**Background**

Care-equipment firms hire lifts to homes and small care homes. One carer must move a person who can't stand between floor, bed and chair, then take the lift away in a car. We need a folding electric patient lift on wheels that carries the person in a sling.

**Goals**

- Safe load: 155 kg.
- Sling attachment points reach down to 400 mm and up to 1,500 mm above the floor. Loaded full travel takes at most 80 s; duty is 2 minutes in 20.
- It reaches under a bed with 130 mm of clear height, passes round an 800 mm wide chair, and goes through a 750 mm doorway with the person aboard.
- One person folds it without tools to at most 1,400 x 750 x 500 mm, whichever way its wheels are turned. Mass is at most 40 kg.
- It doesn't tip forward at full load and reach.
- The load stays up when power is lost, and can be lowered if the electronics fail.
- Coming down on somebody, it presses with no more than the weight of its own moving parts.
- It refuses to raise more than 1.5 times the safe load, and withstands a static proof load of that size.
- Slack sling loops can't slip off.

**Constraints**

- 2,400 a year, at a middle price.
- 24 V, usable away from the mains. It takes the buyer's 29.5 V chargers with a 5.5 x 2.1 mm plug.
- Indoor use, wiped down daily, splash protection IP24.
- Slings have webbing loops, up to three a side.
- The maker is a light-metal and plastics firm. Tooling must pay at this volume, and assembly is by hand with ordinary tools.

The designer's answer:

**Loads that size the lift**

The patient weighs 155 x 9.81 = 1,521 N. Three cases matter: boom level (greatest moment), boom at the top (greatest drive force), and all the weight on one side of the sling.

**1. A turning boom gives the height**

A carriage on a column needs 1.1 m of travel plus its own length, say 0.3 m, so the guide alone would use up the folded limit of 1.4 m. A telescoping column adds play at every stage. I choose a boom 878 mm long between pins, turning 107° on a mast. Upright, its pivot stands 1,311 mm high, and the sling points travel from about 320 to 1,675 mm.

With the boom level, the load hangs 943 mm ahead of the base's rear tips. The front wheels touch the floor at 1,108 mm or further forward, even with the legs wide and the castors trailing back. The load therefore stays inside the wheelbase.

**2. Legs that open by foot**

Fixed legs with 800 mm between them would be at least 880 mm wide, too wide for the doorway. So each leg turns on a vertical 20 mm pin and has two locked settings: about 657 mm over the front wheels for travelling, and 995 mm between the leg ends for chairs. With each leg 1° further out when travelling, the front castors could swing outward to about 755 mm in reversing, more than the doorway has.

- **Section:** 40 x 66 mm aluminium, its top 115 mm above the floor, so it passes under the bed.
- **Load:** the front castors take 1,521 x (943 - 28) / (1,127 - 28) = 1,266 N together. With the lift's own weight that is about 700 N each, or 600 N m at the pivot. The plain section's modulus is about 12.8 cm³, so it sees 47 MPa. With all the weight on one side and the legs narrow, that side's castor takes up to about 1,120 N, and the leg 74 MPa.
- **Control:** a hand lever would take a hand off the patient, so I use a pedal. It first lifts an 8 mm lock pin and then turns the hub, so the legs can't drive it back. A 500 N tread at 135 mm gives 68 N m.
- **Folding:** a knob pulled 7 mm frees the link from the hub, and the legs close.

**3. A mast that locks by its own weight**

The level boom puts 1,521 x 0.786 = 1,195 N m on the mast's foot. A latch bolt 60 mm from a hinge would carry 20 kN, and could be forgotten. Instead the mast swings up about a 12 mm spindle and drops 62 mm over a post. Its heel then stands in front of a collar on the base. Post and heel share the moment over about 0.17 m, or 7 kN. The post's slots are 0.8 mm wider than the spindle, to keep this load off it.

The mast's front is cut away at the foot so that the post can swing through. The sides alone carry the moment there, so they are 8 mm thick. Two knobs clamp the post through sleeves.

**4. Drive force against what the actuator gives**

| Boom | Load's lever | Actuator's lever | Force |
|---|---|---|---|
| Down | 305 mm | 95 mm | 4.9 kN |
| Level | 878 mm | 202 mm | 6.6 kN |
| Top | 698 mm | 142 mm | 7.5 kN |

Boom and spreader add about 0.2 kN at the top, giving 7.7 kN.

- **Screw:** Tr20 x 4 at 40% efficiency needs 7,700 x 0.004 / (2π x 0.40) = 12.3 N m. A ball screw would need less than half, but would run back under load.
- **Gearing and motor:** a 1:40 worm set at 65% leaves 0.47 N m for the motor, which is rated 0.49 N m for 2 minutes in 20. The set is rated 20 N m.
- **Speed:** 333 mm at 4.8 mm/s takes 69 s.
- **Thrust:** it runs through an 18 kN ball bearing into the rear eye and lower pin. The plastic housing carries none of it.

**5. Holding, and coming down gently**

The thread's 4° lead locks itself. If thread friction fell to 0.04, the screw would turn back with 0.27 N m per kN. A bronze washer, loaded by the thrust itself, should hold with 0.6 to 0.9. A wrap spring engages it only while lowering.

The piston tube stands loose on the nut. If the boom meets somebody, the nut runs on and only the weight of boom, spreader and piston tube presses. A safety nut catches a failed drive nut, and then allows lowering only.

**6. Spreader**

Each side has three hooks of 10 mm rod. A sprung disc presses on their tips from below and shuts them. With all the weight on one side, an arm of 25 x 2.5 mm tube would see about 336 MPa against a yield of 355, and with everything on the outward hook it would yield. So the arms are 30 x 4 mm tube, which at the proof load there sees 1.5 x 1,521 x 256 / 1,884 = 310 MPa. The bar turns on a stem of 42CrMo4. At 20 mm it would then see 802 MPa; at 25 mm it sees 1.5 x 1,521 x 276 / 1,534 = 410 MPa. The hubs that carry the hooks are 36 mm thick to take the arms, and sit just high enough for the discs to open fully above them.

**7. Base and power**

A welded base would need many pieces and much straightening. A gravity casting should pay at 2,400 a year and forms post socket, castor seats and leg pivots in one piece. A 4 mm plate closes it into a box, with 20 screws and four spring pins for the shear.

Two 12 V, 2.9 Ah sealed batteries clip on above the control box. A full lift takes at most 9.2 A x 69 s = 0.18 Ah. Both leads run outside the frame, so folding bends no hidden wire. A stop button cuts relays, transistor and logic. A pen-operated key lowers the boom without the controller.

**Making**

- Base, leg roots, leg tips, boom root: A356, gravity cast, milled. Sand cores hollow the base and boom root.
- Mast, boom, legs, post: 6061 extrusions, milled. Boom and legs are bent soft, then aged; mast and boom are aged after welding.
- Pins, hub, tie rods: turned steel, zinc plated. Lock plates and pedal: laser-cut steel.
- Spreader: S355 tube and rod, welded.
- Housings: moulded ABS, or glass-filled nylon on the actuator.
- Bought: castors, motor, worm set, screw and nuts, bearings, bushes, rod ends, cells, switches.

**Assembly and service**

1. Bond and screw the post into the base.
2. Build the leg lock on its blocks at the bench, and bolt it in.
3. Fit legs and pins, and connect the tie rods; close the bottom plate; add the rear castors.
4. Build the actuator from its rear eye outward.
5. Fit actuator, handle, rail, boom and spreader to the mast; put the mast on the post.
6. Fit control box, battery and handset.
7. Load-test each lift and trim the current cut-out to 8.8 kN.

The battery comes off by its latch. The actuator comes off by two pins and one plug.

**Check against the brief**

- Safe load 155 kg: not shown yet for the drive, 7.7 kN against 8 kN rated. The 4% in hand rests on assumed efficiencies; they must be measured, and a stronger motor fitted if they fall short. The structure is to be tested. All the weight on one side would add about 400 N to one front castor if the two stood 637 mm apart. At the narrow setting's 607 mm the castor carries about 700 + 400 x 637 / 607 = 1,120 N, or 114 kg. That is too much for a rating of 100 kg, so the front castors are specified for 125 kg. The load must be measured, and a 75 mm castor of that rating is still to be found. With the boom down, a rear castor on the loaded side takes 1,521 x 0.69 x (0.5 + 218 / 500) + 110 = 1,090 N, or 111 kg. Its rating of 100 kg must rise to 125 kg too.
- Sling points: met, about 320 to 1,675 mm. Time: met at 24 V, 69 s. At 22 V it would be about 79 s, so the low-battery cut-off must lie above that. Duty: within the motor's rating, but its heat in the closed housing has to be measured.
- Under the bed: met, 115 mm. Chair: met only for the front 400 mm of the legs, with about 910 mm at their ends even with both front castors turned inward; further back the legs close in below 800 mm. Is that deep enough for the buyer's chairs? Doorway: met, 657 mm rolling straight, and about 725 mm when reversing swings both front castors outward. Sideways tipping is to be tested at this setting.
- Folded size: met, at worst about 1,280 x 682 x 438 mm. Folding by one person without tools: met.
- Mass: met by estimate. I aimed at 31.7 kg, but the pieces add up to about 36.2 kg. That leaves 3.8 kg for what the model still lacks. To be weighed.
- Forward tipping: met on level floor. Slopes are to be tested.
- Load held without power: to be tested with a worn, oily screw.
- Lowering after an electronics fault: met for a failed controller, while the battery has charge. **Missed** for a failed relay, transistor or motor, as there is no hand release. A flat battery must be exchanged. The actuator needs a hand-turned lowering that works without motor or current. It must turn the screw past the worm, which would take 333 / 4 x 40 = 3,330 turns, and leave the brake washer engaged; its coupling has to be worked out.
- Gentle lowering: met, as the actuator can't pull.
- Overload refusal at 1.5 times (233 kg): **missed** near the bottom. The cut-out stops about 180 kg at the top, but lets about 280 kg rise where the lever is best. An angle sensor on the boom must lower the cut-out toward the bottom, to 6.1 kN there: midway between the safe load's 4.9 kN and the 233 x 9.81 x 305 / 95 = 7.3 kN that 233 kg needs. How the sensor is fixed at the boom's pivot, and how its lead reaches the control box, has to be worked out. Whether changing friction stays within that margin is to be tested.
- Proof load: to be tested, hung evenly. On one side alone it would bend a 25 mm spreader arm (504 MPa); the 30 mm arm sees 1.5 x 1,521 x 198 / 1,884 = 240 MPa. The fork at the boom's tip would still bend: its cheeks are 3 mm thick and 47 mm apart, and the pin lies 38 mm ahead of the slot's end. One cheek would see 1.5 x 1,521 x (218 / 47 + 0.5) x 38 / 1,275 = 349 MPa against a yield of about 275. Even the safe load, all on the outward hook, gives 1,521 x (276 / 47 + 0.5) x 38 / 1,275 = 289 MPa. The cheeks need 4 mm plates welded on outside, reaching past the slot's end, and a longer pin. With the proof load on the outward hook they then see 1.5 x 1,521 x (276 / 51 + 0.5) x 38 / 2,210 = 232 MPa. The outward hook would bend as well: with the loop 26 mm out from the hub, its 10 mm rod sees 1,521 x 26 / 98 = 403 MPa against 355. It needs 12 mm rod, which sees 350 MPa at the proof load. Hung evenly, the mast's foot and the weld at the boom lug's front end have the least margin; measure their set.
- Loops kept on: met by the sprung discs.
- 24 V and charger plug: met.
- IP24: to be tested, first at the display lens. Sealing leaves the motor without vents. The batteries' hydrogen gets out through a splash-proof membrane vent in the back of their case, where the rail shelters it.
- Daily wiping: not shown. Cases, paint and padding must be tried with the buyer's cleaning agents.
- Price and tooling: not costed. Dies, moulds and bought parts must be priced for 2,400 a year before release.
- Assembly by hand: screws, pins and press fits need only ordinary tools. How the tight wrap spring goes on its hubs has to be worked out.

Two further doubts for the first sample are the limit switches' small overtravel and the heat of the 5 V regulator.

To the buyer: the model that follows doesn't have the hand lowering, the boom's angle sensor, the plates on the boom's fork, the thicker hooks or the stronger rear castors yet. All these must be worked out, and the front castors found, before it is released.

design.py (build123d, millimetres) builds the pieces and their assembly, and ends with product, the parts list, where each made piece names the folder of its shop programs. Its other words: bodies: what moves as one, the first standing still; joins: how the copies of a body hold; joints: a tree, each at 0 in the pose drawn; stops: copies that meet at the end of a range; loops: pins that close a linkage; couples: gears, screws, belts and cables; followers: pushed along until they touch; springs: their two ends; cables: drawn only; order: each copy with the way it comes from, and how far; show: about six seconds of the product at work; pushed: stays until it is moved on; yearly: how many are made in a year; spec: the ratings, loads, sizes and flows of such a product; drives: what moves each axis; tools: tool points with their payload; unit: two parts of one bought reducer or screw. Part 1 of 5:

FILE: design.py
"""Folding electric patient lift, 155 kg, as it lies folded. x runs forward from the base's rear tips."""

import functools
import math

from build123d import *


SAFE_LOAD = 155
SIDES = (-1, 1)  # right, left
CAST_DRAFT, MOULD_DRAFT = 1.5, 1
TAP_PITCH = {3: 0.5, 4: 0.7, 5: 0.8, 6: 1, 8: 1.25, 10: 1.5, 12: 1.75}
CLEAR = {3: 3.4, 4: 4.5, 5: 5.5, 6: 6.6, 8: 9}

# Extrusions: mast, boom and legs share one crowned outline in two widths
SECTION_H, MAST_W, LEG_W = 66, 50, 40
CROWN_R, SHOULDER_R = 60, 9
SIDE_WALL, CROWN_WALL, BORE_R = 3, 6, 8
MAST_WALL, MAST_BORE_R = 8, 3  # the mast's sides alone carry the whole moment at its open foot
BOOM_BELLY = 10  # the boom's lower crown spreads the lug's push to the side walls
BORE_H = SECTION_H - 2 * CROWN_WALL
SPIGOT_PLAY = 0.3

# Base casting
PLATE_Z, PLATE_T = 26, 4
BASE_Z, DECK_Z, BOSS_Z = PLATE_Z + PLATE_T, 153, 196
BASE_HALF, ARM_W, LOBE_R = 275, 50, 38
BEAM_REAR, BEAM_FRONT, BAY_R, THROAT_R = 170, 228, 90, 62
DECK_EDGE, BOSS_EDGE, BOSS_BLEND = 15, 9, 12
BASE_WALL = 5.5
BOSS_R, BOSS_REAR, BOSS_FRONT = 68, 133, 156
RAMP_TOP, RAMP_ANGLE = 122, 43
LIP_Z, ARCH_X, POCKET_X, POCKET_Z = 121, 139, 308, 117
PEDAL_SLOT_X, PEDAL_SLOT_W, PEDAL_SLOT_Z = 103, 14, 166
CATCH_Z, CATCH_HALF, CATCH_BACK, CATCH_TOP = 216, 35, 122, 166  # as cast; its top is milled that far under the spindle
KERB_Z, KERB_HALF, KERB_FRONT, KERB_TOP = 204, 33, 205, 184  # the low collar round the post's foot, likewise
SOCKET_Z, SOCKET_WALL, RIB_X, RIB_Y = 130, 9, 193, 243
REAR_STEM = (28, BASE_HALF - ARM_W / 2)
# The bottom plate closes the cross beam into a box, which carries the mast's moment to the legs. Each side: x, y, and the way to the wall
PLATE_SCREWS = [(275, 268.5, 90), (213, 268.5, 90), (150, 268.5, 90), (152, 199.5, 222), (176.5, 135, 180), (176.5, 105, 180),
                (221.5, 80, 0), (221.5, 50, 0), (128, 61.5, 90), (79.5, 32, 150)]
PLATE_PINS = [(221.5, 106, 0), (176.5, 75, 180)]  # spring pins take the shear off the screws
PLATE_BOSS_D, PLATE_BOSS_H, PLATE_PIN = 12, 24, (6, 20)
PAD_L, PAD_W, PAD_T, PAD_RIB, PAD_STUDS, PAD_DOWN = 96, 45, 4, 2, 29, 10

# Legs
LEG_PIVOT, LEG_Z = (305, BASE_HALF - LOBE_R), 82
LEG_TOE_IN, LEG_CRANK, LEG_BEND_R = 1, 16.5, 300
LEG_TAIL, LEG_FIRST, LEG_SECOND = 20, 285, 592
LEG_WIDE = 31
TIP_SEAM, TIP_MITRE, TIP_NOSE, TIP_UNDER = 100, 27, 22, 6
TIP_SPIGOT, TIP_SCREWS = 176, (136, 161)
LEG_PIN_D, LEG_BUSH = 20, (20, 23, 21.5, 30, 1.5)  # bore, outside, length, flange, its thickness
LEG_SEAT, LEG_SEAT_D = 30.5, 32  # spot faces for the bushes' flanges
ROOT_SPIGOT, ROOT_SCREW, TIE_ARM, TIE_ARM_W = 100, 86, 100, 18
LEG_BOSS_Z, LEG_PIN_TOP = LEG_Z + LEG_SEAT + LEG_BUSH[4] + 0.4, 141

# Leg mechanism: places along x, on an axis at MECH_Z
MECH_Z = 75
PEDAL_X, PEDAL_T, PEDAL_BORE = 98, 6, 20.1
MOVING_X, LOCK_T, FIXED_X = 116, 5, 121.5
REAR_BLOCK_X, REAR_BLOCK_T, REAR_BLOCK_HALF, REAR_BOLT_Y = 126.5, 22, 48, 38
FRONT_BLOCK_X, FRONT_BLOCK_T, FRONT_BLOCK_HALF, FRONT_BOLT_Y = 208, 10, 36, 29
BLOCK_TOP, REAR_BLOCK_H, FRONT_BLOCK_H = 100, 50, 40
HUB_BUSH, HUB_SQUARES = (25, 28, 21.5, 35, 1.5), (15, 20)  # across the flats that carry the back plate and the moving plate
HUB_FACE, HUB_D, HUB_TAIL_D, HUB_LAND, RELEASE = 178, 44, 20, 5, 7
LINK_T, LINK_W, LINK_R, LINK_CHEEK, LINK_END = 8, 18, 34, 4, 8
LINK_CLOSED, LINK_NARROW, LINK_WIDE = -52, -1.3, 41.4  # angles of the link from upright
LOCK_SWING = LINK_WIDE - LINK_NARROW
LOCK_PIN_D, LOCK_PIN_R, LOCK_RIM, LOCK_HORN, LOCK_LIFT, PEDAL_LOST = 8, 33, 37, 46, 8.5, 12
LOCK_PIN_SEAT, ANCHOR_SEAT = LOCK_PIN_D - 0.03, 3.98  # reamed for the dowels' press fits
PAWL_PIVOT, SPRING_ANCHOR, FIXED_SCREWS = (30, 37), (-24, -8), (22, -14)
PAWL_BORE, PAWL_TURN = 5.5, 17  # loose on its screw: the plates' slots take the pin's load
TREAD_AT, TREAD_D, TREAD_AHEAD, TREAD_T = (135, 50), 46, 9, 3
SHAFT_D, SHAFT_CLIP, SHAFT_END, KNOB_X = 10, (8, 16, 1), 220, 236  # DIN 6799, 8
BALL_W, BALL_SPACER, ROD_END_L, ROD_IN = 9, 3, 30, 10  # rod ends to ISO 12240-4, M6
BALL_PIN_D, FORK_GAP, FORK_THROAT = 6, BALL_W + 2 * BALL_SPACER, 14  # each ball lies in a fork, on a plain pin in double shear

# Post and mast: x runs up the mast from its spindle, z toward its back
SPINDLE, SPINDLE_OFF, SPINDLE_D = (152, 382), 5, 12
SLOT_W, CLAMP_SLEEVE = SPINDLE_D + 0.8, (SPINDLE_D + 0.1, 18, 10)  # the slots are wide enough to keep the mast's moment off the spindle; bore, outside, length
POST_LEAN, MAST_DROOP, MAST_LIFT = 5, 10.7, 62
MAST_FOLD = 90 + POST_LEAN + MAST_DROOP
POST_TOP, POST_FOOT, POST_SIDE, POST_END, POST_PORT = 26, 244, 9, 12, 20.5
POST_W, POST_H = MAST_W - 2 * MAST_WALL - 0.6, BORE_H - 0.8
POST_FRONT, POST_FRONT_R = SECTION_H / 2, 13  # below its shoulder the post's rounded front is flush with the mast's
MAST_FOOT, MAST_L, CHEEK_R, CHEEK_L = 121, 995, 25, 38
CUTAWAY_X, CUTAWAY_Z, CUTAWAY_RAMP, HEEL_X, HEEL_Z, HEEL_PLAY = 31, -26, (4, 16, 40), -99, 12, 0.25  # the ramp: start, angle, radius
REST_X, REST_Z = 52, -32  # a flat on the mast's front, by which it lies on the post's shoulder
FOOT_AT, FOOT_SIZE, FOOT_SCREW = (-110, -4.5), (22, 32, 6.2), 7
LOWER_PIN, BRACKET_FOOT, BRACKET_W, BRACKET_WALL, BRACKET_NOSE = (184, -126), (96, 207), 34, 5, 14
BRACKET_COPE = 2.5  # its foot is hollowed to the mast's crown, and bears on it all round
ACTUATOR_PIN_D = 12
HANDLE_D, HANDLE_WALL, HANDLE_HALF, HANDLE_BARS, HANDLE_APEX = 25, 2, 222, (425, 896), (665, 173)
HANDLE_CORNER, HANDLE_KNEE = 80, 100
SADDLE_L, SADDLE_T, SADDLE_DOWN, SADDLE_SCREW = 62, 3, 15, 22
HANDLE_Z = SECTION_H / 2 + SADDLE_T + HANDLE_D / 2
CORD_X, CORD_D, PULL_D, PULL_W = 948, 5, 40, 36
CORD_ENDS, CORD_STOP = (560, 578), (9, 5)  # the elastic cord runs down inside the mast and ends under the rail

# Boom: x runs along its first straight, z toward its top
BOOM_FOLD, BOOM_RANGE = 149.6, 107
NECK_X, NECK_R, ROOT_HUB_R = 83, 74, 39
BOOM_KNEE, BOOM_BENDS, BOOM_RUNS, BOOM_BEND_R = 229, (20, 24), (522, 178), 270
BOOM_SPIGOT, BOOM_CROSS_PINS = 176, (105, 158)
BOOM_PAD = (121, 118, 40, 3)  # middle, length, height, thickness
UPPER_PIN, LUG_T, LUG_R, LUG_FOOT = (209, -4), 10, 13, (167, 247)
PIVOT_D, PIVOT_BUSH = 16, (16, 18, 12, 24, 1)
HEAD_WALL = 4.5  # the mast's cheeks
TIP_PLAY, HEAD_PLAY = 0.8, 0.4  # end play: the bent boom's fork scatters more than the mast's
PIVOT_W, ROOT_W = (MAST_W - 2 * wall - 2 * PIVOT_BUSH[4] - play for wall, play in ((SIDE_WALL, TIP_PLAY), (HEAD_WALL, HEAD_PLAY)))
TIP_CHEEK_L, SWIVEL_R, SWIVEL_NECK = 22, 28, 38

# Spreader: z runs from the tip pin toward the hooks
SPREADER_LEAN, SPREADER_HALF, ARM_SLOPE = 4, 218, 24
BOSS_SPAN, SPREADER_BOSS_D, ARM_D, ARM_WALL, ARM_Z = (44, 96), 40, 30, 4, 70
HOOK_HUB_SPAN, HOOK_HUB_D, HOOK_D, HOOK_REACH, HOOK_BEND_R = (147, 175), 36, 10, 58, 15
HOOK_ROOT, HOOK_SLOPE = (8, 168), 4  # each hook is let into the hub, and slopes so that the sling's loop slides toward it
HOOK_TIP, HOOK_RETURN = (14, 123), 20  # the tips run in under the keeper: radius and place, and their slope
KEEPER_D, KEEPER_T, KEEPER_RIM, KEEPER_POST, KEEPER_STEM_D = 44, 4, 1, 20, 8
KEEPER_GUIDE, KEEPER_POCKET = (11.5, 12.5), (15, 1.5)  # a long sleeve keeps the disc from cocking, and a pocket seats its spring: diameter, length
PADDING_SECTION, PADDING_END = (46, 50), 186
CRADLE_D, CRADLE_SIDE, CRADLE_LEGS, CRADLE_TOP, CRADLE_LIP = 4, 44, (-22.5, -75), 27, (-66, -41)  # from the lower actuator pin

# Actuator: z runs from the lower pin to the upper, y toward the motor
STROKE, LEAD = 333, 4
RATED_PUSH, LIMIT_AMPS, LOADED_AMPS = 8000, 10.5, 9.2  # at 9.5 A; the controller's cut-out, and the current that the safe load takes at the top
CASE_REAR, CASE_SEAM, POD_FRONT, CASE_SHOULDER, CASE_NOSE, COLLAR_END = 24, 58, 95, 184, 204, 243
CASE_TOP, CASE_BOTTOM, CASE_HALF, POD_END, POD_TOP, COLLAR_D = 44, -54, 46, 168, 14, 47
CASE_WALL = 3
COLLAR_LIP, COLLAR_SEAM = (45, 2), 1  # the ring at the collar's end: diameter, length; the groove round its root
OUTER_D, OUTER_WALL, PISTON_D, PISTON_WALL, CAP_SPAN, CAP_D = 40, 1.5, 30, 2, (560, 603), 46
RIB_TURNS, RIB_W, RIB_TOP, RIB_PLAY = (-30, 30, 180), 4, 16.5, 0.2  # three ribs along the outer tube's bore key nut and ring
MODULE, WHEEL_TEETH, WORM_STARTS, WORM_D, WHEEL_W = 1.25, 40, 1, 14, 12
WHEEL_D = MODULE * WHEEL_TEETH
WORM_X, WORM_SKEW = -(WHEEL_D + WORM_D) / 2, 7  # worm and motor lie askew, as the pod tapers
MOTOR_D, MOTOR_SPAN, MOTOR_SHAFT_D, WORM_TAIL = 50, (47, 150), 8, -33  # along the worm, from the mesh
MOTOR_PILOT, MOTOR_PCD, MOTOR_PLATE_W, MOTOR_PLATE_T = 20, 32, 40, 3
THRUST_Z, JOURNAL_D, SCREW_D, SCREW_END = 35.5, 15, 20, 530
FOOT_Z, OUTER_START, NUT_SPAN, SAFETY_SPAN, WEAR_GAP = 66, 80, (138, 168), (110, 130), 2.5
FLAG_Z, BAR_X, BAR_T, SWITCH_TRIP = 108, 15.6, 1.5, 0.4
FOOT_POSTS, GEAR_WALL = [(10, 34.5), (10, -34.5)], (60, 66)
CASE_SCREWS = [(32, -34), (31, 48), (-43, -34.5), (-43, 33), (19, 106)]
CASE_BOSS_Z = 72  # where the two housings' bosses meet

# Control box and battery, in the mast's coordinates
BOX_SPAN, PACK_SPAN, BOX_HALF, BOX_LEVELS = (484, 619), (620, 839), 57, (48, 86, 125)
BOX_WALL = 3
BOX_WELLS, PACK_WELLS, WELL_Y = (495, 606), (631, 722, 813), 46
BOX_WAIST, BOX_SHELF = 49.5, (59, 62)  # the lower shells are rebated for the rail's flanges: half width, and the shelf's inner and outer level
GRIP_HALF, GRIP_OUT, GRIP_EDGE = 36, (14, 4), 5  # the battery's sloped grip stands out that far at its mouth and at its top
STOP_X, WINDOW_X, WINDOW, PEN_HOLES, LAMP_X = 588, 527, (18, 24), (546, 9), 563
FOIL_SPAN, FOIL_W, FOIL_T = (500, 614), 38, 0.2
SOCKETS = {"actuator": (-26, 16), "handset": (12, 16), "charger": (34, 8)}  # y, hole
PLUG_PINS = {"actuator": (13.2, 12), "handset": (13.2, 9), "charger": (5.5, 9.5)}  # two DIN shells, DC barrel 5.5: diameter, length
CONTACT_Y, CONTACT_Z, CONTACT_D = 24, 115.5, 8
RAIL_SPAN, RAIL_W, RAIL_T, RAIL_Z, RAIL_SCREWS = (492, 824), 106, 3, 41, (533, 800)
RAIL_EDGE, RAIL_BEND_R, CLIP_PLACES, CLIP_SIZE = 58, 4, (536, 813), (10, 8, 0.5)  # the flanges' top; a clip's width, depth and strip
RAIL_TONGUE = (837, 26)  # it carries the latch's window: end and width
BOX_FEET, PACK_STUDS, PACK_SLIDE, LATCH_SPAN = (505, 595), (655, 745), 14, (788, 839)
MAIN_BOARD, MAIN_AT = (110, 78), (552, 59)
DISPLAY_BOARD, DISPLAY_AT = (58, 50), (539, 115)
CELL_SIZE, CELL_X, CELL_Z = (99, 79, 56), (673.5, 779.5), 53  # 12 V 2.9 Ah sealed lead, each size within 1
CELL_TAB, TAB_Y, TAB_OUT, TAB_ROOT = (4.8, 0.8, 8), 33, 4, 34  # 4.8 push-on tabs, bent toward the cover: wide, thick, long
BOARD_T = 1.6
CONNECTORS = {"battery": (47, 14), "stop": (48, -6), "actuator": (-36, -24), "limits": (-36, -9), "handset": (-36, 12), "charger": (-36, 29),
              "display": (-8, 34)}  # on the main board
DISPLAY_PADS, HANDSET_PADS = (6, 21), (-14, 8)

# Handset: x runs from its lead to its head
HANDSET_L, HANDSET_W, HANDSET_TAIL_W, HANDSET_WALL = 172, 52, 36, 2.2
HANDSET_FRONT, HANDSET_BACK, FRONT_SLOPE, BACK_SLOPE = 19, 6, 17, 40  # each shell's depth from the seam, and the slope of its sides and nose
HANDSET_Y, HANDSET_TILT, HOOK_X, HOOK_W, LEAD_Z = -118, 16, 147, 32, 7
KEY_X, KEY_Y, KEY_SIZE, HANDSET_SCREWS = 137, 7.5, (14, 12), (22, 160)
HANDSET_BOARD, HANDSET_BOARD_X = (56, 36), 127
COIL_R, LEAD_D, COIL_PITCH = 7, 4.2, 5.6

# Seams of actuator, control box and battery: a tongue presses a sponge cord into a groove. Each is measured in from the outside
GROOVE, TONGUE, GROOVE_DEPTH, TONGUE_H, SEAM_CORD = (0.9, 2.1), (1.05, 1.95), 3, 2, 1.5

sin, cos, tan = (lambda a, f=f: f(math.radians(a)) for f in (math.sin, math.cos, math.tan))


def rounded(corners):
    """A face from its corners (x, y) or (x, y, radius)."""
    points, edges = [Vector(c[0], c[1]) for c in corners], []
    ends = []
    for k, corner in enumerate(corners):
        p, radius = points[k], corner[2] if len(corner) > 2 else 0
        u, v = (points[k - 1] - p).normalized(), (points[(k + 1) % len(points)] - p).normalized()
        half = u.get_angle(v) / 2
        reach = radius / tan(half)
        ends.append((p + u * reach, p + (u + v).normalized() * (radius / sin(half) - radius) if radius else None, p + v * reach))
    for (start, middle, end), following in zip(ends, ends[1:] + ends[:1]):
        if middle is not None:
            edges.append(Edge.make_three_point_arc(start, middle, end))
        if (following[0] - end).length > 1e-5:
            edges.append(Edge.make_line(end, following[0]))
    face = Face(Wire(edges))
    return face if face.normal_at().Z > 0 else -face


def inset(corners, by):
    """The same corners, moved inward."""
    points = [Vector(c[0], c[1]) for c in corners]
    way = math.copysign(1, sum(a.cross(b).Z for a, b in zip(points, points[1:] + points[:1])))
    moved = []
    for k, corner in enumerate(corners):
        u, v = (points[k] - points[k - 1]).normalized(), (points[(k + 1) % len(points)] - points[k]).normalized()
        p = points[k] + Vector(-u.Y - v.Y, u.X + v.X) * (way * by / (1 + u.dot(v)))
        radius = corner[2] if len(corner) > 2 else 0
        moved.append((p.X, p.Y, radius and max(radius - math.copysign(1, u.cross(v).Z) * way * by, 0.4)))
    return moved


def oblong(x0, x1, y0, y1, radius=0):
    return [(x0, y0, radius), (x1, y0, radius), (x1, y1, radius), (x0, y1, radius)]


def both_sides(corners):
    """Corners on +y, followed by their mirror images."""
    return [*corners, *((c[0], -c[1], *c[2:]) for c in reversed(corners) if c[1])]


def drafted(corners, z0, z1, draft, plane=Plane.XY):
    """A prism that has these corners at z0 and narrows toward z1."""
    return Solid.make_loft([(plane.offset(z) * rounded(inset(corners, abs(z - z0) * tan(draft)))).outer_wire() for z in (z0, z1)], ruled=True)


def parted(corners, half, draft, plane=Plane.XZ):
    """A prism that narrows both ways from its parting plane."""
    return Solid.make_loft([(plane.offset(z) * rounded(inset(corners, abs(z) * tan(draft)))).outer_wire() for z in (-half, 0, half)], ruled=True)


def prism(corners, z0, z1, plane=Plane.XY):
    return Solid.extrude(plane.offset(z0) * rounded(corners), plane.z_dir * (z1 - z0))


def rod(at, way, d, length, draft=0):
    """A cylinder, or with draft a cone that narrows from its start."""
    plane = Plane(at, z_dir=way)
    return Solid.make_cone(d / 2, d / 2 - length * tan(draft), length, plane) if draft else Solid.make_cylinder(d / 2, length, plane)


ROOT_R = 1  # at the roots of moulded ribs, bosses and walls


def roots(part, z, way=1):
    """The edges at which ribs, bosses and walls rise that way from a floor at that level."""
    flat = [e for e in part.edges().filter_by(Plane.XY) if abs(e.center().Z - z) < 0.01 and e.length > ROOT_R]
    return ShapeList(e for e in flat if any(part.is_inside(e @ 0.5 + Z * (way * ROOT_R / 2) + (e % 0.5).cross(Z) * (side * 0.1)) for side in SIDES))


def band(plan, across, z0, z1):
    """A strip round a shell's rim, between two distances from its outside."""
    return prism(inset(plan, across[0]), z0, z1) - prism(inset(plan, across[1]), z0, z1)


def groove(plan, seam):
    return band(plan, GROOVE, seam - GROOVE_DEPTH, seam)


def tongue(plan, seam):
    return band(plan, TONGUE, seam - TONGUE_H, seam)


def half_section(steps):
    """The sketch of a turned piece from its (diameter, z) or (diameter, z, radius)."""
    return Plane.XZ * rounded([(s[0] / 2, *s[1:]) for s in steps])


def pin_profile(d, length, chamfer=0.5):
    return [(0, 0), (d - 2 * chamfer, 0), (d, chamfer), (d, length - chamfer), (d - 2 * chamfer, length), (0, length)]


def hole(at, way, d, depth, sink=0):
    """Cuts a hole, with a 90 degree countersink of that diameter."""
    add(rod(Vector(at) - Vector(way) * 0.5, way, d, depth + 0.5), mode=Mode.SUBTRACT)
    if sink:
        add(rod(Vector(at) - Vector(way) * 0.5, way, sink + 1, (sink + 1 - d) / 2, 45), mode=Mode.SUBTRACT)


def tapped(at, way, d, depth):
    """Cuts a blind thread, and the drill's run-out under it."""
    core = d - TAP_PITCH[d]
    add(rod(Vector(at) - Vector(way) * 0.5, way, d, depth + 0.5), mode=Mode.SUBTRACT)
    add(rod(at, way, core, depth + 2 * TAP_PITCH[d]), mode=Mode.SUBTRACT)


def on(place, x, y, z):
    """A point of that frame, in the product's coordinates."""
    return (place * Pos(x, y, z)).position


def toward(place, way):
    """A direction of that frame, in the product's coordinates."""
    return on(place, *way) - place.position


def facing(at, way):
    """The place of a screw, bush or pin whose own z points that way."""
    return Plane(at, z_dir=way).location


@functools.cache
def crowned(width, grow=0):
    """The extrusions' outline: x across, y along its depth."""
    with BuildSketch() as outline:
        Rectangle(width + 2 * grow, 2 * SECTION_H)
        for way in SIDES:
            with Locations((0, way * (SECTION_H / 2 - CROWN_R))):
                Circle(CROWN_R + grow, mode=Mode.INTERSECT)
        fillet([v for v in outline.vertices() if abs(abs(v.X) - width / 2 - grow) < 0.01], SHOULDER_R + grow)
    return outline.sketch.face()


@functools.cache
def extrusion(width, wall=SIDE_WALL, radius=BORE_R, belly=CROWN_WALL):
    """Belly and radius are those of its -y side."""
    half, low = width / 2 - wall, belly - SECTION_H / 2
    return Face(crowned(width).outer_wire(), [rounded([(-half, low, radius), (half, low, radius), (half, BORE_H / 2, BORE_R), (-half, BORE_H / 2, BORE_R)]).outer_wire()])


def bent_path(points):
    """The centre line of a bent piece from its corners (x, y, z) or (x, y, z, radius)."""
    corners, edges = [Vector(p[:3]) for p in points], []
    last = corners[0]
    for before, p, after, point in zip(corners, corners[1:], corners[2:], points[1:]):
        u, v = (before - p).normalized(), (after - p).normalized()
        half, radius = u.get_angle(v) / 2, point[3]
        start, end = p + u * (radius / tan(half)), p + v * (radius / tan(half))
        if (start - last).length > 1e-4:
            edges.append(Edge.make_line(last, start))
        edges.append(Edge.make_three_point_arc(start, p + (u + v).normalized() * (radius / sin(half) - radius), end))
        last = end
    return Wire([*edges, Edge.make_line(last, corners[-1])])


def bent_stock(points, d, wall=0):
    """Rod or tube along a bent path: one solid for each straight and each bend."""
    runs = []
    for edge in bent_path(points).order_edges():
        section = Plane(edge @ 0, z_dir=edge % 0) * Face(Wire.make_circle(d / 2), [Wire.make_circle(d / 2 - wall)] if wall else [])
        if edge.geom_type == GeomType.LINE:
            runs.append(Solid.extrude(section, edge @ 1 - edge @ 0))
        else:
            runs.append(Solid.revolve(section, math.degrees(edge.length / edge.radius), Axis(edge.arc_center, (edge % 0).cross(edge % 0.1))))
    return runs[0].fuse(*runs[1:], glue=True, tol=1e-4)


X, Y, Z = Vector(1, 0, 0), Vector(0, 1, 0), Vector(0, 0, 1)

# Frames of the links, as the lift lies folded
POST = Pos(SPINDLE[0], 0, SPINDLE[1]) * Rot(0, -POST_LEAN, 0) * Pos(-SPINDLE_OFF, 0, 0)
MAST = Pos(SPINDLE[0], 0, SPINDLE[1]) * Rot(0, MAST_DROOP, 0) * Pos(0, 0, SPINDLE_OFF)
BOOM = MAST * Pos(MAST_L, 0, 0) * Rot(0, BOOM_FOLD, 0)
ELBOW = (BOOM_KNEE + BOOM_RUNS[0] * cos(BOOM_BENDS[0]), NECK_R - BOOM_RUNS[0] * sin(BOOM_BENDS[0]))
BOOM_TIP = Pos(ELBOW[0], 0, ELBOW[1]) * Rot(0, sum(BOOM_BENDS), 0) * Pos(BOOM_RUNS[1], 0, 0)
SPREADER = Pos(on(BOOM * BOOM_TIP, 0, 0, 0)) * Rot(0, SPREADER_LEAN, 0)
LOWER_EYE, UPPER_EYE = on(MAST, LOWER_PIN[0], 0, LOWER_PIN[1]), on(BOOM, UPPER_PIN[0], 0, UPPER_PIN[1])
CLOSED_L = (UPPER_EYE - LOWER_EYE).length
ACTUATOR = Plane(LOWER_EYE, x_dir=(UPPER_EYE - LOWER_EYE).cross(Y), z_dir=UPPER_EYE - LOWER_EYE).location
MECH = Plane((0, 0, MECH_Z), x_dir=Y, z_dir=X).location
LOCK = MECH * Rot(0, 0, LOCK_SWING / 2)
LINK = MECH * Rot(0, 0, LINK_CLOSED)
RAMP = Pos(RAMP_TOP, 0, BOSS_Z) * Rot(0, -RAMP_ANGLE, 0)
LEG = {side: Pos(LEG_PIVOT[0], side * LEG_PIVOT[1], LEG_Z) * Rot(0, 0, -side * LEG_TOE_IN) for side in SIDES}
LEG_TIP = {side: Pos(LEG_FIRST, 0, 0) * Rot(0, 0, -side * LEG_CRANK) * Pos(LEG_SECOND, 0, 0) for side in SIDES}
HOOK_WALL = 4
HANDSET = MAST * Pos(HANDLE_BARS[1], HANDSET_Y, HANDLE_Z) * Rot(0, -HANDSET_TILT, 0) * Pos(-HOOK_X, 0, HANDLE_D / 2 + HOOK_WALL + HANDSET_BACK)


# ---------------------------------------------------------------- base

LOBE_END, LOBE_IN, ARM_IN = LEG_PIVOT[0] + LOBE_R, BASE_HALF - 2 * LOBE_R, BASE_HALF - ARM_W
BASE_FRONT = [(LOBE_END, BASE_HALF, LOBE_R - 1), (LOBE_END, LOBE_IN, LOBE_R - 1), (BEAM_FRONT, LOBE_IN, THROAT_R)]
DECK_PLAN = both_sides([(BEAM_REAR, ARM_IN, BAY_R), (0, ARM_IN, ARM_W / 2 - 1), (0, BASE_HALF, ARM_W / 2 - 1), *BASE_FRONT])
BOSS_PLAN = oblong(BOSS_REAR - BOSS_R, BOSS_FRONT + BOSS_R, -BOSS_R, BOSS_R, BOSS_R - 2)
POST_CORNERS = oblong(-POST_H / 2, POST_H / 2, -POST_W / 2, POST_W / 2, BORE_R)
SOCKET_CORNERS = inset(POST_CORNERS, -0.15)
SOCKET_PLAN = oblong(132, 203, -POST_W / 2 - SOCKET_WALL, POST_W / 2 + SOCKET_WALL, 12)
BLOCK_BOLTS = [(x, side * y, d) for x, y, d in ((REAR_BLOCK_X + REAR_BLOCK_T / 2, REAR_BOLT_Y, 6), (FRONT_BLOCK_X + FRONT_BLOCK_T / 2, FRONT_BOLT_Y, 5)) for side in SIDES]
PLATE_HOLES, PIN_HOLES = ([(x, side * y) for x, y, _ in places for side in SIDES] for places in (PLATE_SCREWS, PLATE_PINS))
LEG_PINS = [(LEG_PIVOT[0], side * LEG_PIVOT[1]) for side in SIDES]
PLATE_BOSS = [(-PLATE_BOSS_D / 2, -PLATE_BOSS_D / 2, 5.5), (6, -PLATE_BOSS_D / 2), (6, PLATE_BOSS_D / 2), (-PLATE_BOSS_D / 2, PLATE_BOSS_D / 2, 5.5)]
PAD_STUD_AT = [(-PAD_DOWN - 16, side * PAD_STUDS) for side in SIDES]
PAD_STUD_D, POST_SEAT, CATCH_FACE = 7, POST_FOOT + 7, -HEEL_Z - HEEL_PLAY
KERB_PLAN = [(150, -KERB_HALF), (KERB_FRONT, -KERB_HALF, 16), (KERB_FRONT, KERB_HALF, 16), (150, KERB_HALF)]


@functools.cache
def base_form(under=0, foot=BASE_Z):
    """The casting's smooth body, or the same that much under its skin."""
    shrink = under - (BASE_Z - foot) * tan(CAST_DRAFT)
    with BuildPart() as deck:
        add(drafted(inset(DECK_PLAN, shrink), foot, DECK_Z - under, CAST_DRAFT))
        fillet(deck.edges().group_by(Axis.Z)[-1], DECK_EDGE - under)
    with BuildPart() as boss:
        add(drafted(inset(BOSS_PLAN, shrink), foot, BOSS_Z - under, CAST_DRAFT))
        split(bisect_by=Plane(RAMP).offset(-under), keep=Keep.BOTTOM)
        fillet([e for e in boss.edges() if e.bounding_box().min.Z > LIP_Z], BOSS_EDGE - under)
    with BuildPart() as form:
        add([deck.part, boss.part])
        if not under:
            fillet(new_edges(deck.part, boss.part, combined=form.part).filter_by(lambda e: e.bounding_box().max.Z > BASE_Z + 1), BOSS_BLEND)
    return form.part


@functools.cache
def base_windows():
    """Castor arches, leg pockets and pedal slots: all open downward."""
    low, cuts = BASE_Z - 10, []
    arch = [(-20, low), (ARCH_X + 1, low), (ARCH_X - 3, 88, 70), (ARCH_X - 26, LIP_Z, 22), (-20, LIP_Z)]
    pocket = [(POCKET_X - 2, low), (LOBE_END + 20, low), (LOBE_END + 20, POCKET_Z), (POCKET_X + 1, POCKET_Z, 4)]
    slot = [(PEDAL_SLOT_X + x * (PEDAL_SLOT_W / 2 + flare), z, r) for x, flare, z, r in ((-1, 3, low, 0), (1, 3, low, 0), (1, 0, PEDAL_SLOT_Z, 6), (-1, 0, PEDAL_SLOT_Z, 6))]
    for side in SIDES:
        cuts += [prism(arch, side * 160, side * (BASE_HALF + 10), Plane.XZ), prism(pocket, side * 180, side * (BASE_HALF + 10), Plane.XZ),
                 prism(slot, side * 44, side * (BOSS_R + 6), Plane.XZ)]
    return cuts


@functools.cache
def plate_boss():
    """Stands on the rim, and runs out into the wall just over its hole.."""
    with BuildPart() as boss:
        add(drafted(PLATE_BOSS, -6, 2 * PLATE_BOSS_H, 1))
        split(bisect_by=Plane(Pos(0, 0, PLATE_BOSS_H) * Rot(0, -30, 0)), keep=Keep.BOTTOM)
    return boss.part


@functools.cache
def base_casting(stock=0):
    """The base before its holes, with that much stock on the faces that are milled. A sand core forms its inside and its windows."""
    with BuildPart() as room:
        add(base_form(BASE_WALL, BASE_Z - 5))
        bosses = [drafted(SOCKET_PLAN, SOCKET_Z - 5, BOSS_Z, -CAST_DRAFT).split(Plane(POST).offset(-POST_SEAT))]
        bosses += [Pos(x, side * y, BASE_Z) * Rot(0, 0, side * way) * plate_boss() for x, y, way in PLATE_SCREWS + PLATE_PINS for side in SIDES]
        bosses += [rod((x, y, BLOCK_TOP - stock), Z, 2 * d + 2, BOSS_Z - BLOCK_TOP, -1) for x, y, d in BLOCK_BOLTS]
        seats = [rod((LEG_PIVOT[0], side * LEG_PIVOT[1], LEG_BOSS_Z - stock), Z, 30, 40, -3) for side in SIDES]
        seats += [rod((REAR_STEM[0], side * REAR_STEM[1], LIP_Z - stock), Z, 25, 34, -2) for side in SIDES]
        ribs = [drafted(oblong(REAR_STEM[0], LEG_PIVOT[0], side * RIB_Y - 2, side * RIB_Y + 2), LIP_Z + 6, DECK_Z, -2) for side in SIDES]
        ribs += [drafted(oblong(RIB_X - 2, RIB_X + 2, -BASE_HALF, BASE_HALF), SOCKET_Z + 6, BOSS_Z, -1)]
        ribs += [drafted(oblong(x, BEAM_FRONT - 3, y - 3, y + 3), BLOCK_TOP + 2, BOSS_Z, -1) for x, y, _ in BLOCK_BOLTS[2:]]
        ribs += [drafted(oblong(x - 3, x + 3, y / 2, math.copysign(BOSS_R, y)), SOCKET_Z - 4, BOSS_Z, -1) for x, y, _ in BLOCK_BOLTS[:2]]
        ribs += [drafted(oblong(RIB_X, BEAM_FRONT - 3, -3, 3), SOCKET_Z + 6, BOSS_Z, -1)]
        ribs += [drafted(oblong(BOSS_REAR - BOSS_R, BLOCK_BOLTS[0][0], side * 37, side * 43), PEDAL_SLOT_Z - 18, BOSS_Z, -0.5) for side in SIDES]  # bridge the pedal's slots
        add([*bosses, *seats, *ribs], mode=Mode.SUBTRACT)
    with BuildPart() as base:
        add(base_form(0, BASE_Z - stock))
        catch_front = on(POST, CATCH_FACE + 1, 0, BOSS_Z - SPINDLE[1] - 4).X
        add(drafted([(CATCH_BACK, -CATCH_HALF, 12), (catch_front, -CATCH_HALF, 2), (catch_front, CATCH_HALF, 2), (CATCH_BACK, CATCH_HALF, 12)], BOSS_Z - 4, CATCH_Z, POST_LEAN))
        add(drafted(KERB_PLAN, BOSS_Z - 4, KERB_Z, POST_LEAN).split(Plane(POST).offset(stock - KERB_TOP), Keep.BOTTOM))
        add(room.part, mode=Mode.SUBTRACT)
        add([w.cut(*seats) for w in base_windows()], mode=Mode.SUBTRACT)
        add([rod((LEG_PIVOT[0], side * LEG_PIVOT[1], LEG_BOSS_Z - stock), Z, LEG_PIN_D - 2, LEG_PIN_TOP - LEG_BOSS_Z, CAST_DRAFT) for side in SIDES], mode=Mode.SUBTRACT)
    return base.part


def make_base():
    with BuildPart() as base:
        add(base_casting())
        add(POST * prism(oblong(-60, 0, -CATCH_HALF - 1, CATCH_HALF + 1), -CATCH_TOP, -CATCH_TOP + 10), mode=Mode.SUBTRACT)
        add(POST * prism(oblong(CATCH_FACE, 0, -CATCH_HALF - 1, CATCH_HALF + 1), -KERB_TOP, -CATCH_TOP + 10), mode=Mode.SUBTRACT)
        add(POST * prism(SOCKET_CORNERS, -POST_FOOT, -150), mode=Mode.SUBTRACT)
        for x in (-POST_PORT, POST_PORT):
            hole(on(POST, x, 0, -POST_SEAT), toward(POST, Z), CLEAR[6], POST_SEAT - POST_FOOT + 1)
        for side in SIDES:
            hole((LEG_PIVOT[0], side * LEG_PIVOT[1], LEG_BOSS_Z), Z, LEG_PIN_D, LEG_PIN_TOP + 1 - LEG_BOSS_Z, LEG_PIN_D + 1.5)
            tapped((REAR_STEM[0], side * REAR_STEM[1], LIP_Z), Z, 12, 21)  # castor stem M12
        for x, y in PLATE_HOLES:
            tapped((x, y, BASE_Z), Z, 6, 18)
        for x, y in PIN_HOLES:
            hole((x, y, BASE_Z), Z, PLATE_PIN[0], PLATE_PIN[1] - PLATE_T + 1)
        for x, y, d in BLOCK_BOLTS:
            tapped((x, y, BLOCK_TOP), Z, d, 17)
        hole((BEAM_FRONT, 0, MECH_Z), -X, SHAFT_D + 2, 10)
        for x, y in PAD_STUD_AT:
            add(RAMP * rod((x, y, 1), -Z, PAD_STUD_D, BASE_WALL + 4), mode=Mode.SUBTRACT)
    return base.part


def make_bottom_plate():
    """One plate for the middle and both lobes, which ties the leg pins to the cross beam"""
    bay_y = ARM_IN - BAY_R + math.sqrt(BAY_R**2 - (ARCH_X - BEAM_REAR + BAY_R) ** 2)
    with BuildPart() as plate:
        with BuildSketch():
            add(rounded(DECK_PLAN))
            with Locations((ARCH_X, 0)):
                Rectangle(2 * ARCH_X, 3 * BASE_HALF, align=(Align.MAX, Align.CENTER), mode=Mode.SUBTRACT)
            add(rounded(BOSS_PLAN))
            fillet([v for v in vertices() if abs(v.X - ARCH_X) < 0.01 and abs(v.Y) > bay_y - 1], 3)
            fillet([v for v in vertices() if abs(v.X - BEAM_REAR) < 0.01 and abs(v.Y) < BOSS_R], 10)
            for places, d in ((PLATE_HOLES, CLEAR[6]), (PIN_HOLES, PLATE_PIN[0]), (LEG_PINS, LEG_PIN_D)):
                with Locations(*places):
                    Circle(d / 2, mode=Mode.SUBTRACT)
        extrude(amount=PLATE_T)
    return plate.part


def make_push_pad():
    """Ribbed rubber pad for the carer's foot; its two headed studs push into the ramp."""
    plan = both_sides([(-PAD_DOWN - PAD_W, PAD_L / 4, 30), (-PAD_DOWN - 14, PAD_L / 2, 20), (-PAD_DOWN, PAD_L / 2, 5)])
    with BuildPart() as pad:
        add(drafted(plan, 0, PAD_T, 3))
        for k in range(8):
            x = -PAD_DOWN - 4.5 - 5.2 * k
            add(prism([(x, PAD_T - PAD_RIB, 0.4), (x + 1.7, PAD_T + 1), (x - 1.7, PAD_T + 1)], -PAD_L, PAD_L, Plane.XZ), mode=Mode.SUBTRACT)
        for x, y in PAD_STUD_AT:
            add(Pos(x, y) * Solid.revolve(half_section([(0, 0), (PAD_STUD_D, 0), (PAD_STUD_D, -BASE_WALL - 0.2), (PAD_STUD_D + 1.6, -BASE_WALL - 0.2),
                                                        (PAD_STUD_D - 1, -BASE_WALL - 4), (0, -BASE_WALL - 4)]), 360, Axis.Z))
    return pad.part


# The post's top is round about the raised spindle: the mast rides over it as it folds, and cannot sink down the slots.
DOME_LEAD = math.degrees(math.acos(POST_TOP / (POST_H / 2 + SPINDLE_OFF)))
DOME_FRONT = SPINDLE_OFF + POST_TOP
POST_DOME = [(-POST_H / 2 - 12 * tan(DOME_LEAD), -12), (DOME_FRONT, (DOME_FRONT + POST_H / 2) / tan(DOME_LEAD), POST_TOP), (DOME_FRONT, -12)]
POST_SLOT = oblong(SPINDLE_OFF - SLOT_W / 2, SPINDLE_OFF + SLOT_W / 2, -MAST_LIFT - SPINDLE_D / 2 - 0.1, SPINDLE_D / 2 + 0.1, SLOT_W / 2 - 0.005)
SHOULDER_SLOPE = MAST_FOLD - 90  # the folded mast lies flat on the post's shoulder
SHOULDER_Z = (REST_Z + SPINDLE_OFF) / cos(SHOULDER_SLOPE) - (POST_H / 2 - SPINDLE_OFF) * tan(SHOULDER_SLOPE)
POST_HEAD = [(POST_H / 2, POST_TOP + 12), (POST_H / 2, SHOULDER_Z), (POST_H / 2 + 20, SHOULDER_Z - 20 * tan(SHOULDER_SLOPE))]


@functools.cache
def post_section():
    with BuildSketch() as section:
        add(rounded(both_sides([(-POST_H / 2, POST_W / 2, BORE_R), (POST_FRONT, POST_W / 2, POST_FRONT_R)])))
        RectangleRounded(POST_H - 2 * POST_END, POST_W - 2 * POST_SIDE, 5, mode=Mode.SUBTRACT)
    return section.sketch.face()


def make_post():
    """One length of extrusion. Its head is milled back to enter the mast, which lies on the shoulder when folded; its foot is milled to the base's socket."""
    with BuildPart() as post:
        extrude(Plane.XY.offset(-POST_FOOT) * post_section(), POST_FOOT + POST_TOP + 1, dir=Z)
        add(prism([*POST_DOME, (DOME_FRONT + 10, -12), (DOME_FRONT + 10, -POST_FOOT), (POST_DOME[0][0], -POST_FOOT)], -POST_W, POST_W, Plane.XZ), mode=Mode.INTERSECT)
        add(prism([*POST_HEAD, (POST_HEAD[-1][0], POST_HEAD[0][1])], -POST_W, POST_W, Plane.XZ), mode=Mode.SUBTRACT)
        for ends in ((-POST_FOOT, -KERB_TOP), (SHOULDER_Z, POST_TOP + 1)):
            add(prism(oblong(0, POST_H, -POST_W, POST_W), *ends) - prism(POST_CORNERS, *ends), mode=Mode.SUBTRACT)
        add(prism(POST_SLOT, -POST_W, POST_W, Plane.XZ), mode=Mode.SUBTRACT)
        for x in (-POST_PORT, POST_PORT):
            tapped((x, 0, -POST_FOOT), Z, 6, 18)
    return post.part


# ---------------------------------------------------------------- legs

LEG_END = LEG_SECOND - TIP_SEAM + SECTION_H / 2 * tan(TIP_MITRE)
BALL_SEAT = MECH_Z + BALL_W / 2 - LEG_Z
ARM_UNDER = BALL_SEAT + BALL_SPACER
ARM_CHEEK, ARM_TOP, ARM_SCREW = 6, 16, (BALL_PIN_D, 25, 5, 9.5, 4.5)  # ISO 7379: shoulder, thread and head
ARM_FOOT = ARM_UNDER - FORK_GAP - ARM_CHEEK
ARM_SCREW_SEAT = ARM_FOOT - 0.3 + ARM_SCREW[1]


def leg_path(side, extra=0):
    return [(-LEG_TAIL, 0, 0), (LEG_FIRST, 0, 0, LEG_BEND_R), tuple(on(LEG_TIP[side], LEG_END + extra - LEG_SECOND, 0, 0))]

def make_right_leg():
    with BuildPart() as leg:
        sweep(Plane.YZ.offset(-LEG_TAIL) * extrusion(LEG_W), bent_path(leg_path(-1, 1)))
        add(LEG_TIP[-1] * prism([(-TIP_SEAM - 40 * tan(TIP_MITRE), -40), (0, -40), (0, 40), (-TIP_SEAM + 40 * tan(TIP_MITRE), 40)], -LEG_W, LEG_W, Plane.XZ), mode=Mode.SUBTRACT)
        for way in SIDES:
            hole((0, 0, way * SECTION_H / 2), Z * -way, LEG_SEAT_D, SECTION_H / 2 - LEG_SEAT)
        hole((0, 0, SECTION_H / 2), -Z, LEG_BUSH[1] + 0.1, SECTION_H + 1)
        for at in [Vector(ROOT_SCREW, 0, -SECTION_H / 2), *(on(LEG_TIP[-1], -x, 0, -SECTION_H / 2) for x in TIP_SCREWS)]:
            hole(at, Z, CLEAR[6], CROWN_WALL + 1)
    return leg.part


def make_left_leg():
    with BuildPart() as leg:
        add(mirror(make_right_leg(), Plane.XZ, mode=Mode.PRIVATE))
    return leg.part


def spigot(width, x0, x1, belly=CROWN_WALL):
    """A cast spigot for an extrusion's bore, parted at y = 0."""
    low, high = belly + SPIGOT_PLAY - SECTION_H / 2, BORE_H / 2 - SPIGOT_PLAY
    return (parted(oblong(x0, x1, low, high, 3), width / 2, CAST_DRAFT)
            & prism(oblong(-width / 2 + SIDE_WALL + SPIGOT_PLAY, width / 2 - SIDE_WALL - SPIGOT_PLAY, low - 0.1, high + 0.1, BORE_R), x0 - 1, x1 + 1, Plane.YZ))


def arm_slot(stock=0):
    return [(-TIE_ARM - 20, ARM_UNDER - stock), (FORK_THROAT - TIE_ARM - stock, ARM_UNDER - stock, 6 - stock),
            (FORK_THROAT - TIE_ARM - stock, ARM_UNDER - FORK_GAP + stock, 6 - stock), (-TIE_ARM - 20, ARM_UNDER - FORK_GAP + stock)]


@functools.cache
def leg_root_casting(stock=1):
    """Fills the leg at its pivot, and reaches back as the tie rod's forked arm. All of it."""
    side_view = [(-TIE_ARM - 14, ARM_FOOT - 0.5), (-80, ARM_FOOT - 0.5, 20), (-56, -10, 20), (-LEG_TAIL + 4, -14), (-LEG_TAIL + 4, 22), (-TIE_ARM - 14, ARM_TOP)]
    with BuildPart() as root:
        add(spigot(LEG_W, -LEG_TAIL, ROOT_SPIGOT))
        add(parted(side_view, 12, CAST_DRAFT) & prism(oblong(-TIE_ARM - 10, 0, -TIE_ARM_W / 2, TIE_ARM_W / 2, TIE_ARM_W / 2 - 0.5), -30, 30))
        for side in SIDES:
            add(drafted(arm_slot(stock), 0, side * 12, -CAST_DRAFT, Plane.XZ), mode=Mode.SUBTRACT)
            add(drafted(oblong(21, ROOT_SCREW - 12, -17, 17, 6), side * (LEG_W / 2 - 2), side * 4, 5, Plane.XZ), mode=Mode.SUBTRACT)
    return root.part


def make_leg_root():
    with BuildPart() as root:
        add(leg_root_casting())
        hole((0, 0, BORE_H / 2), -Z, LEG_BUSH[1], BORE_H + 1)
        add(prism(arm_slot(), -TIE_ARM_W, TIE_ARM_W, Plane.XZ), mode=Mode.SUBTRACT)
        hole((-TIE_ARM, 0, ARM_FOOT - 1), Z, 12, 1)
        hole((-TIE_ARM, 0, ARM_FOOT), Z, BALL_PIN_D, ARM_SCREW_SEAT - ARM_FOOT)
        hole((-TIE_ARM, 0, ARM_SCREW_SEAT), Z, ARM_SCREW[2], ARM_TOP)
        tapped((ROOT_SCREW, 0, -BORE_H / 2), Z, 6, 14)
    return root.part


def leg_tip_pocket():
    """Cored from the spigot's end, above the screws.."""
    sections = [(-TIP_SPIGOT - 1, oblong(-11.5, 11.5, -5, 21.5, 4)), (-TIP_SEAM, oblong(-9.5, 9.5, -3, 19.5, 4)), (-68, oblong(-8, 8, 9, 18.6, 4))]
    return Solid.make_loft([(Plane.YZ.offset(x) * rounded(corners)).outer_wire() for x, corners in sections], ruled=True)


@functools.cache
def leg_tip_casting():
    slant = 40 * tan(TIP_MITRE)
    side_view = [(-TIP_SEAM - slant, -40), (-89, -40), (-59, TIP_UNDER - 1, 62), (TIP_NOSE, TIP_UNDER - 1, 4), (TIP_NOSE, 28, 10), (TIP_NOSE - 12, 40), (-TIP_SEAM + slant, 40)]
    with BuildPart() as tip:
        extrude(Plane.YZ.offset(-TIP_SPIGOT) * crowned(LEG_W), TIP_SPIGOT + TIP_NOSE + 1, dir=X)
        add(parted(side_view, LEG_W / 2 + 1, CAST_DRAFT), mode=Mode.INTERSECT)
        add(prism([(-TIP_SPIGOT, -LEG_W / 2 - 0.2), (TIP_NOSE + 0.5, -LEG_W / 2 - 0.2, 15), (TIP_NOSE + 0.5, LEG_W / 2 + 0.2, 15), (-TIP_SPIGOT, LEG_W / 2 + 0.2)], -40, 40),
            mode=Mode.INTERSECT)
        add(spigot(LEG_W, -TIP_SPIGOT, -TIP_SEAM + 16)
            & prism([(-200, -40), (-TIP_SEAM - slant + 3, -40), (-TIP_SEAM + slant + 3, 40), (-200, 40)], -30, 30, Plane.XZ))
        add(leg_tip_pocket(), mode=Mode.SUBTRACT)
    return tip.part


def make_leg_tip():
    with BuildPart() as tip:
        add(leg_tip_casting())
        hole((0, 0, TIP_UNDER - 2), Z, 30, 2)
        tapped((0, 0, TIP_UNDER), Z, 12, 17)  # castor stem M12
        for x in TIP_SCREWS:
            tapped((-x, 0, -BORE_H / 2), Z, 6, 14)
    return tip.part


LEG_COLLAR = LEG_Z - LEG_SEAT - LEG_BUSH[4] - BASE_Z
LEG_PIN = [(0, -PLATE_T), (LEG_PIN_D - 0.7, -PLATE_T), (LEG_PIN_D - 0.1, 0.3 - PLATE_T), (LEG_PIN_D - 0.1, 0), (24, 0), (24, LEG_COLLAR - 9), (28, LEG_COLLAR - 7),
           (28, LEG_COLLAR - 0.5), (27, LEG_COLLAR), (LEG_PIN_D - 0.04, LEG_COLLAR, 1), (LEG_PIN_D - 0.04, LEG_PIN_TOP - BASE_Z - 1),
           (LEG_PIN_D - 2.04, LEG_PIN_TOP - BASE_Z), (0, LEG_PIN_TOP - BASE_Z)]


def make_leg_pin():
    with BuildPart() as pin:
        revolve(half_section(LEG_PIN), Axis.Z)
    return pin.part


# ---------------------------------------------------------------- castors, bought: wheel, width, gap, trail, height, stem

CASTORS = {"Front": (75, 50, 18, 19, LEG_Z + TIP_UNDER, 14), "Rear": (100, 64, 26, 35, LIP_Z, 18)}
BRAKE_PIVOT = (CASTORS["Rear"][3] + 12, 0, -CASTORS["Rear"][4] + 91)


def make_castor_stem(kind):
    stem = CASTORS[kind][5]
    with BuildPart() as part:
        revolve(half_section([(0, stem), (11, stem), (12, stem - 0.5), (12, 0), (24, 0), (24, -3), (12, -3), (12, -26), (15, -26), (15, -29), (0, -29)]), Axis.Z)
    return part.part


NECK_GROOVE, HOOD_SEAM, HOOD_END = (0.7, 3.5), 38, 115  # width and pitch; angles from the hood's top


def make_castor_body(kind):
    """A grooved neck, and a hood between the wheels that has a seam and ends in a step."""
    wheel, width, gap, trail, height, _ = CASTORS[kind]
    axle, collar, neck, half, hood = Vector(trail, 0, wheel / 2 - height), 26 + wheel / 10, wheel + 1 - height, gap / 2 - 0.7, wheel / 2 - 2.5
    with BuildPart() as body:
        add(rod(axle - Y * half, Y, 2 * hood, 2 * half))
        add(Pos(axle) * Rot(0, HOOD_SEAM, 0) * prism(oblong(-0.3, 0.3, -gap, gap), hood - 0.6, hood + 1), mode=Mode.SUBTRACT)
        add(Pos(axle) * Rot(0, HOOD_END, 0) * prism(oblong(0, wheel, -gap, gap), hood - 5, hood + 1), mode=Mode.SUBTRACT)
        add(prism([(-collar / 2 + 3, axle.Z - 6), (trail, axle.Z - 6), (trail, axle.Z + hood - 0.5), (collar / 2 - 4, neck + 2), (-collar / 2 + 3, neck + 2)], 0.3 - half, half - 0.3, Plane.XZ))
        revolve(half_section([(0, -3), (collar, -3, 1.5), (collar, neck), (0, neck)]), Axis.Z)
        for k in range(1, round((-3 - neck) / NECK_GROOVE[1])):
            z = -3 - k * NECK_GROOVE[1]
            revolve(half_section(oblong(collar - 1.2, collar + 1, z, z + NECK_GROOVE[0])), Axis.Z, mode=Mode.SUBTRACT)
        hole(axle - Y * gap, Y, 8.2, 2 * gap)
        revolve(half_section([(0, 0), (12.2, 0), (12.2, -25.9), (15.2, -25.9), (15.2, -29.2), (0, -29.2)]), Axis.Z, mode=Mode.SUBTRACT)
        if kind == "Rear":
            hole(Vector(BRAKE_PIVOT) - Y * gap, Y, 4.2, 2 * gap)
            add(prism(oblong(BRAKE_PIVOT[0] - 7, trail + 60, BRAKE_PIVOT[2] - 34, 0), -6, 6, Plane.XZ), mode=Mode.SUBTRACT)
    return body.part


def make_castor_wheels(kind):
    wheel, width, gap = CASTORS[kind][:3]
    face, cap = width / 2, 0.58 * wheel
    half = [(8, gap / 2), (wheel, gap / 2, 3), (wheel, face - 1.5, 6), (cap + 2, face - 0.5), (cap + 2, face - 2), (cap, face - 2), (cap, face), (0, face + 0.5)]
    with BuildPart() as wheels:
        revolve(half_section([*((s[0], -s[1], *s[2:]) for s in reversed(half)), *half]), Axis.Z)
    return wheels.part


def make_castor_brake():
    """The ribbed tread of the rear castor's brake, about its pivot."""
    with BuildPart() as brake:
        add(prism([(-4, -4, 3), (6, -4), (33, -22), (33, -6), (6, 12), (-4, 12)], -5.7, 5.7, Plane.XZ))
        add(prism([(-4, 11.5, 1), (11, 10, 10), (37, -13, 1), (40, -10, 1), (13, 14, 12), (-4, 16, 1)], -18, 18, Plane.XZ))
        add([rod((15 + 4.5 * k, -16, 11.7 - 4 * k), Y, 2, 32) for k in range(6)])
        add(rod((0, -12, 0), Y, 4, 24))
    return brake.part


# ---------------------------------------------------------------- leg mechanism: z is the product's x

HUB_SHOULDER, BACK_X = REAR_BLOCK_X + REAR_BLOCK_T + HUB_BUSH[4], PEDAL_X - LOCK_T - 0.2
HUB_BORE_END, HUB_END, CLIP_X = REAR_BLOCK_X + 1.5, HUB_FACE + HUB_LAND, BACK_X - 1.1
HUB = [(0, CLIP_X - 3), (HUB_SQUARES[0] - 1.1, CLIP_X - 3), (HUB_SQUARES[0] - 0.1, CLIP_X - 2.5), (HUB_SQUARES[0] - 0.1, BACK_X),
       (HUB_TAIL_D - 1.1, BACK_X), (HUB_TAIL_D - 0.1, BACK_X + 0.5), (HUB_TAIL_D - 0.1, MOVING_X),
       (HUB_BUSH[0] - 1.04, MOVING_X), (HUB_BUSH[0] - 0.04, MOVING_X + 0.5), (HUB_BUSH[0] - 0.04, HUB_SHOULDER), (32, HUB_SHOULDER),
       (32, HUB_FACE - 20), (HUB_D, HUB_FACE - 13), (HUB_D, HUB_END - 0.5), (HUB_D - 1, HUB_END), (0, HUB_END)]
SQUARE_SEATS = list(zip(HUB_SQUARES, (BACK_X, MOVING_X)))
CHANNEL_TURN, CHANNEL_DEPTH = LINK_WIDE - LOCK_SWING / 2, RELEASE + SHAFT_CLIP[2]
CLIP_GROOVE = (14.3, 1.1)  # DIN 471, 15 x 1
LINK_OPEN, CHANNEL_HALF = LINK_WIDE - LINK_CLOSED, LINK_W / 2 + 0.2
LAND_HALF = 90 - LINK_OPEN / 2  # two lands on the hub's face end the link's swing
LAND = [(way * 20 * sin(LAND_HALF), CHANNEL_HALF / sin(LAND_HALF) + abs(way) * 20 * cos(LAND_HALF)) for way in (-1, 0, 1)]
LANDS = [Rot(0, 0, CHANNEL_TURN + LAND_HALF + turn) for turn in (0, 180)]


def make_hub():
    with BuildPart() as hub:
        revolve(half_section(HUB), Axis.Z)
        revolve(half_section([(CLIP_GROOVE[0], CLIP_X), (20, CLIP_X), (20, CLIP_X + CLIP_GROOVE[1]), (CLIP_GROOVE[0], CLIP_X + CLIP_GROOVE[1])]), Axis.Z, mode=Mode.SUBTRACT)
        for flats, x in SQUARE_SEATS:
            add([Rot(0, 0, 90 * k) * prism(oblong(flats / 2, 15, -15, 15), x - 1, x + LOCK_T) for k in range(4)], mode=Mode.SUBTRACT)
        add(rod((0, 0, HUB_FACE), Z, HUB_D + 1, HUB_LAND).cut(*(place * prism(LAND, HUB_FACE, HUB_END) for place in LANDS)), mode=Mode.SUBTRACT)
        add(Rot(0, 0, CHANNEL_TURN) * prism(oblong(-CHANNEL_HALF, CHANNEL_HALF, -HUB_D, HUB_D), HUB_FACE - CHANNEL_DEPTH, HUB_FACE), mode=Mode.SUBTRACT)
        hole((0, 0, HUB_FACE - CHANNEL_DEPTH), -Z, SHAFT_D, HUB_FACE - CHANNEL_DEPTH - HUB_BORE_END, SHAFT_D + 1.5)
    return hub.part


def make_rear_block():
    top = BLOCK_TOP - MECH_Z
    with BuildPart() as block:
        add(prism(oblong(-REAR_BLOCK_HALF, REAR_BLOCK_HALF, top - REAR_BLOCK_H, top), 0, REAR_BLOCK_T))
        hole((0, 0, REAR_BLOCK_T), -Z, HUB_BUSH[1], REAR_BLOCK_T + 1, HUB_BUSH[1] + 1)
        for side in SIDES:
            hole((side * REAR_BOLT_Y, top, REAR_BLOCK_T / 2), -Y, CLEAR[6], REAR_BLOCK_H + 1)
            hole((side * FIXED_SCREWS[0], FIXED_SCREWS[1], 0), Z, 6, REAR_BLOCK_T + 1)
    return block.part


def make_front_block():
    """Seats the link's spring. The hub alone guides the shaft, which passes here with room."""
    top = BLOCK_TOP - MECH_Z
    with BuildPart() as block:
        add(prism(oblong(-FRONT_BLOCK_HALF, FRONT_BLOCK_HALF, top - FRONT_BLOCK_H, top), 0, FRONT_BLOCK_T))
        hole((0, 0, 0), Z, SHAFT_D + 1.2, FRONT_BLOCK_T + 1)
        for side in SIDES:
            hole((side * FRONT_BOLT_Y, top, FRONT_BLOCK_T / 2), -Y, CLEAR[5], FRONT_BLOCK_H + 1)
    return block.part
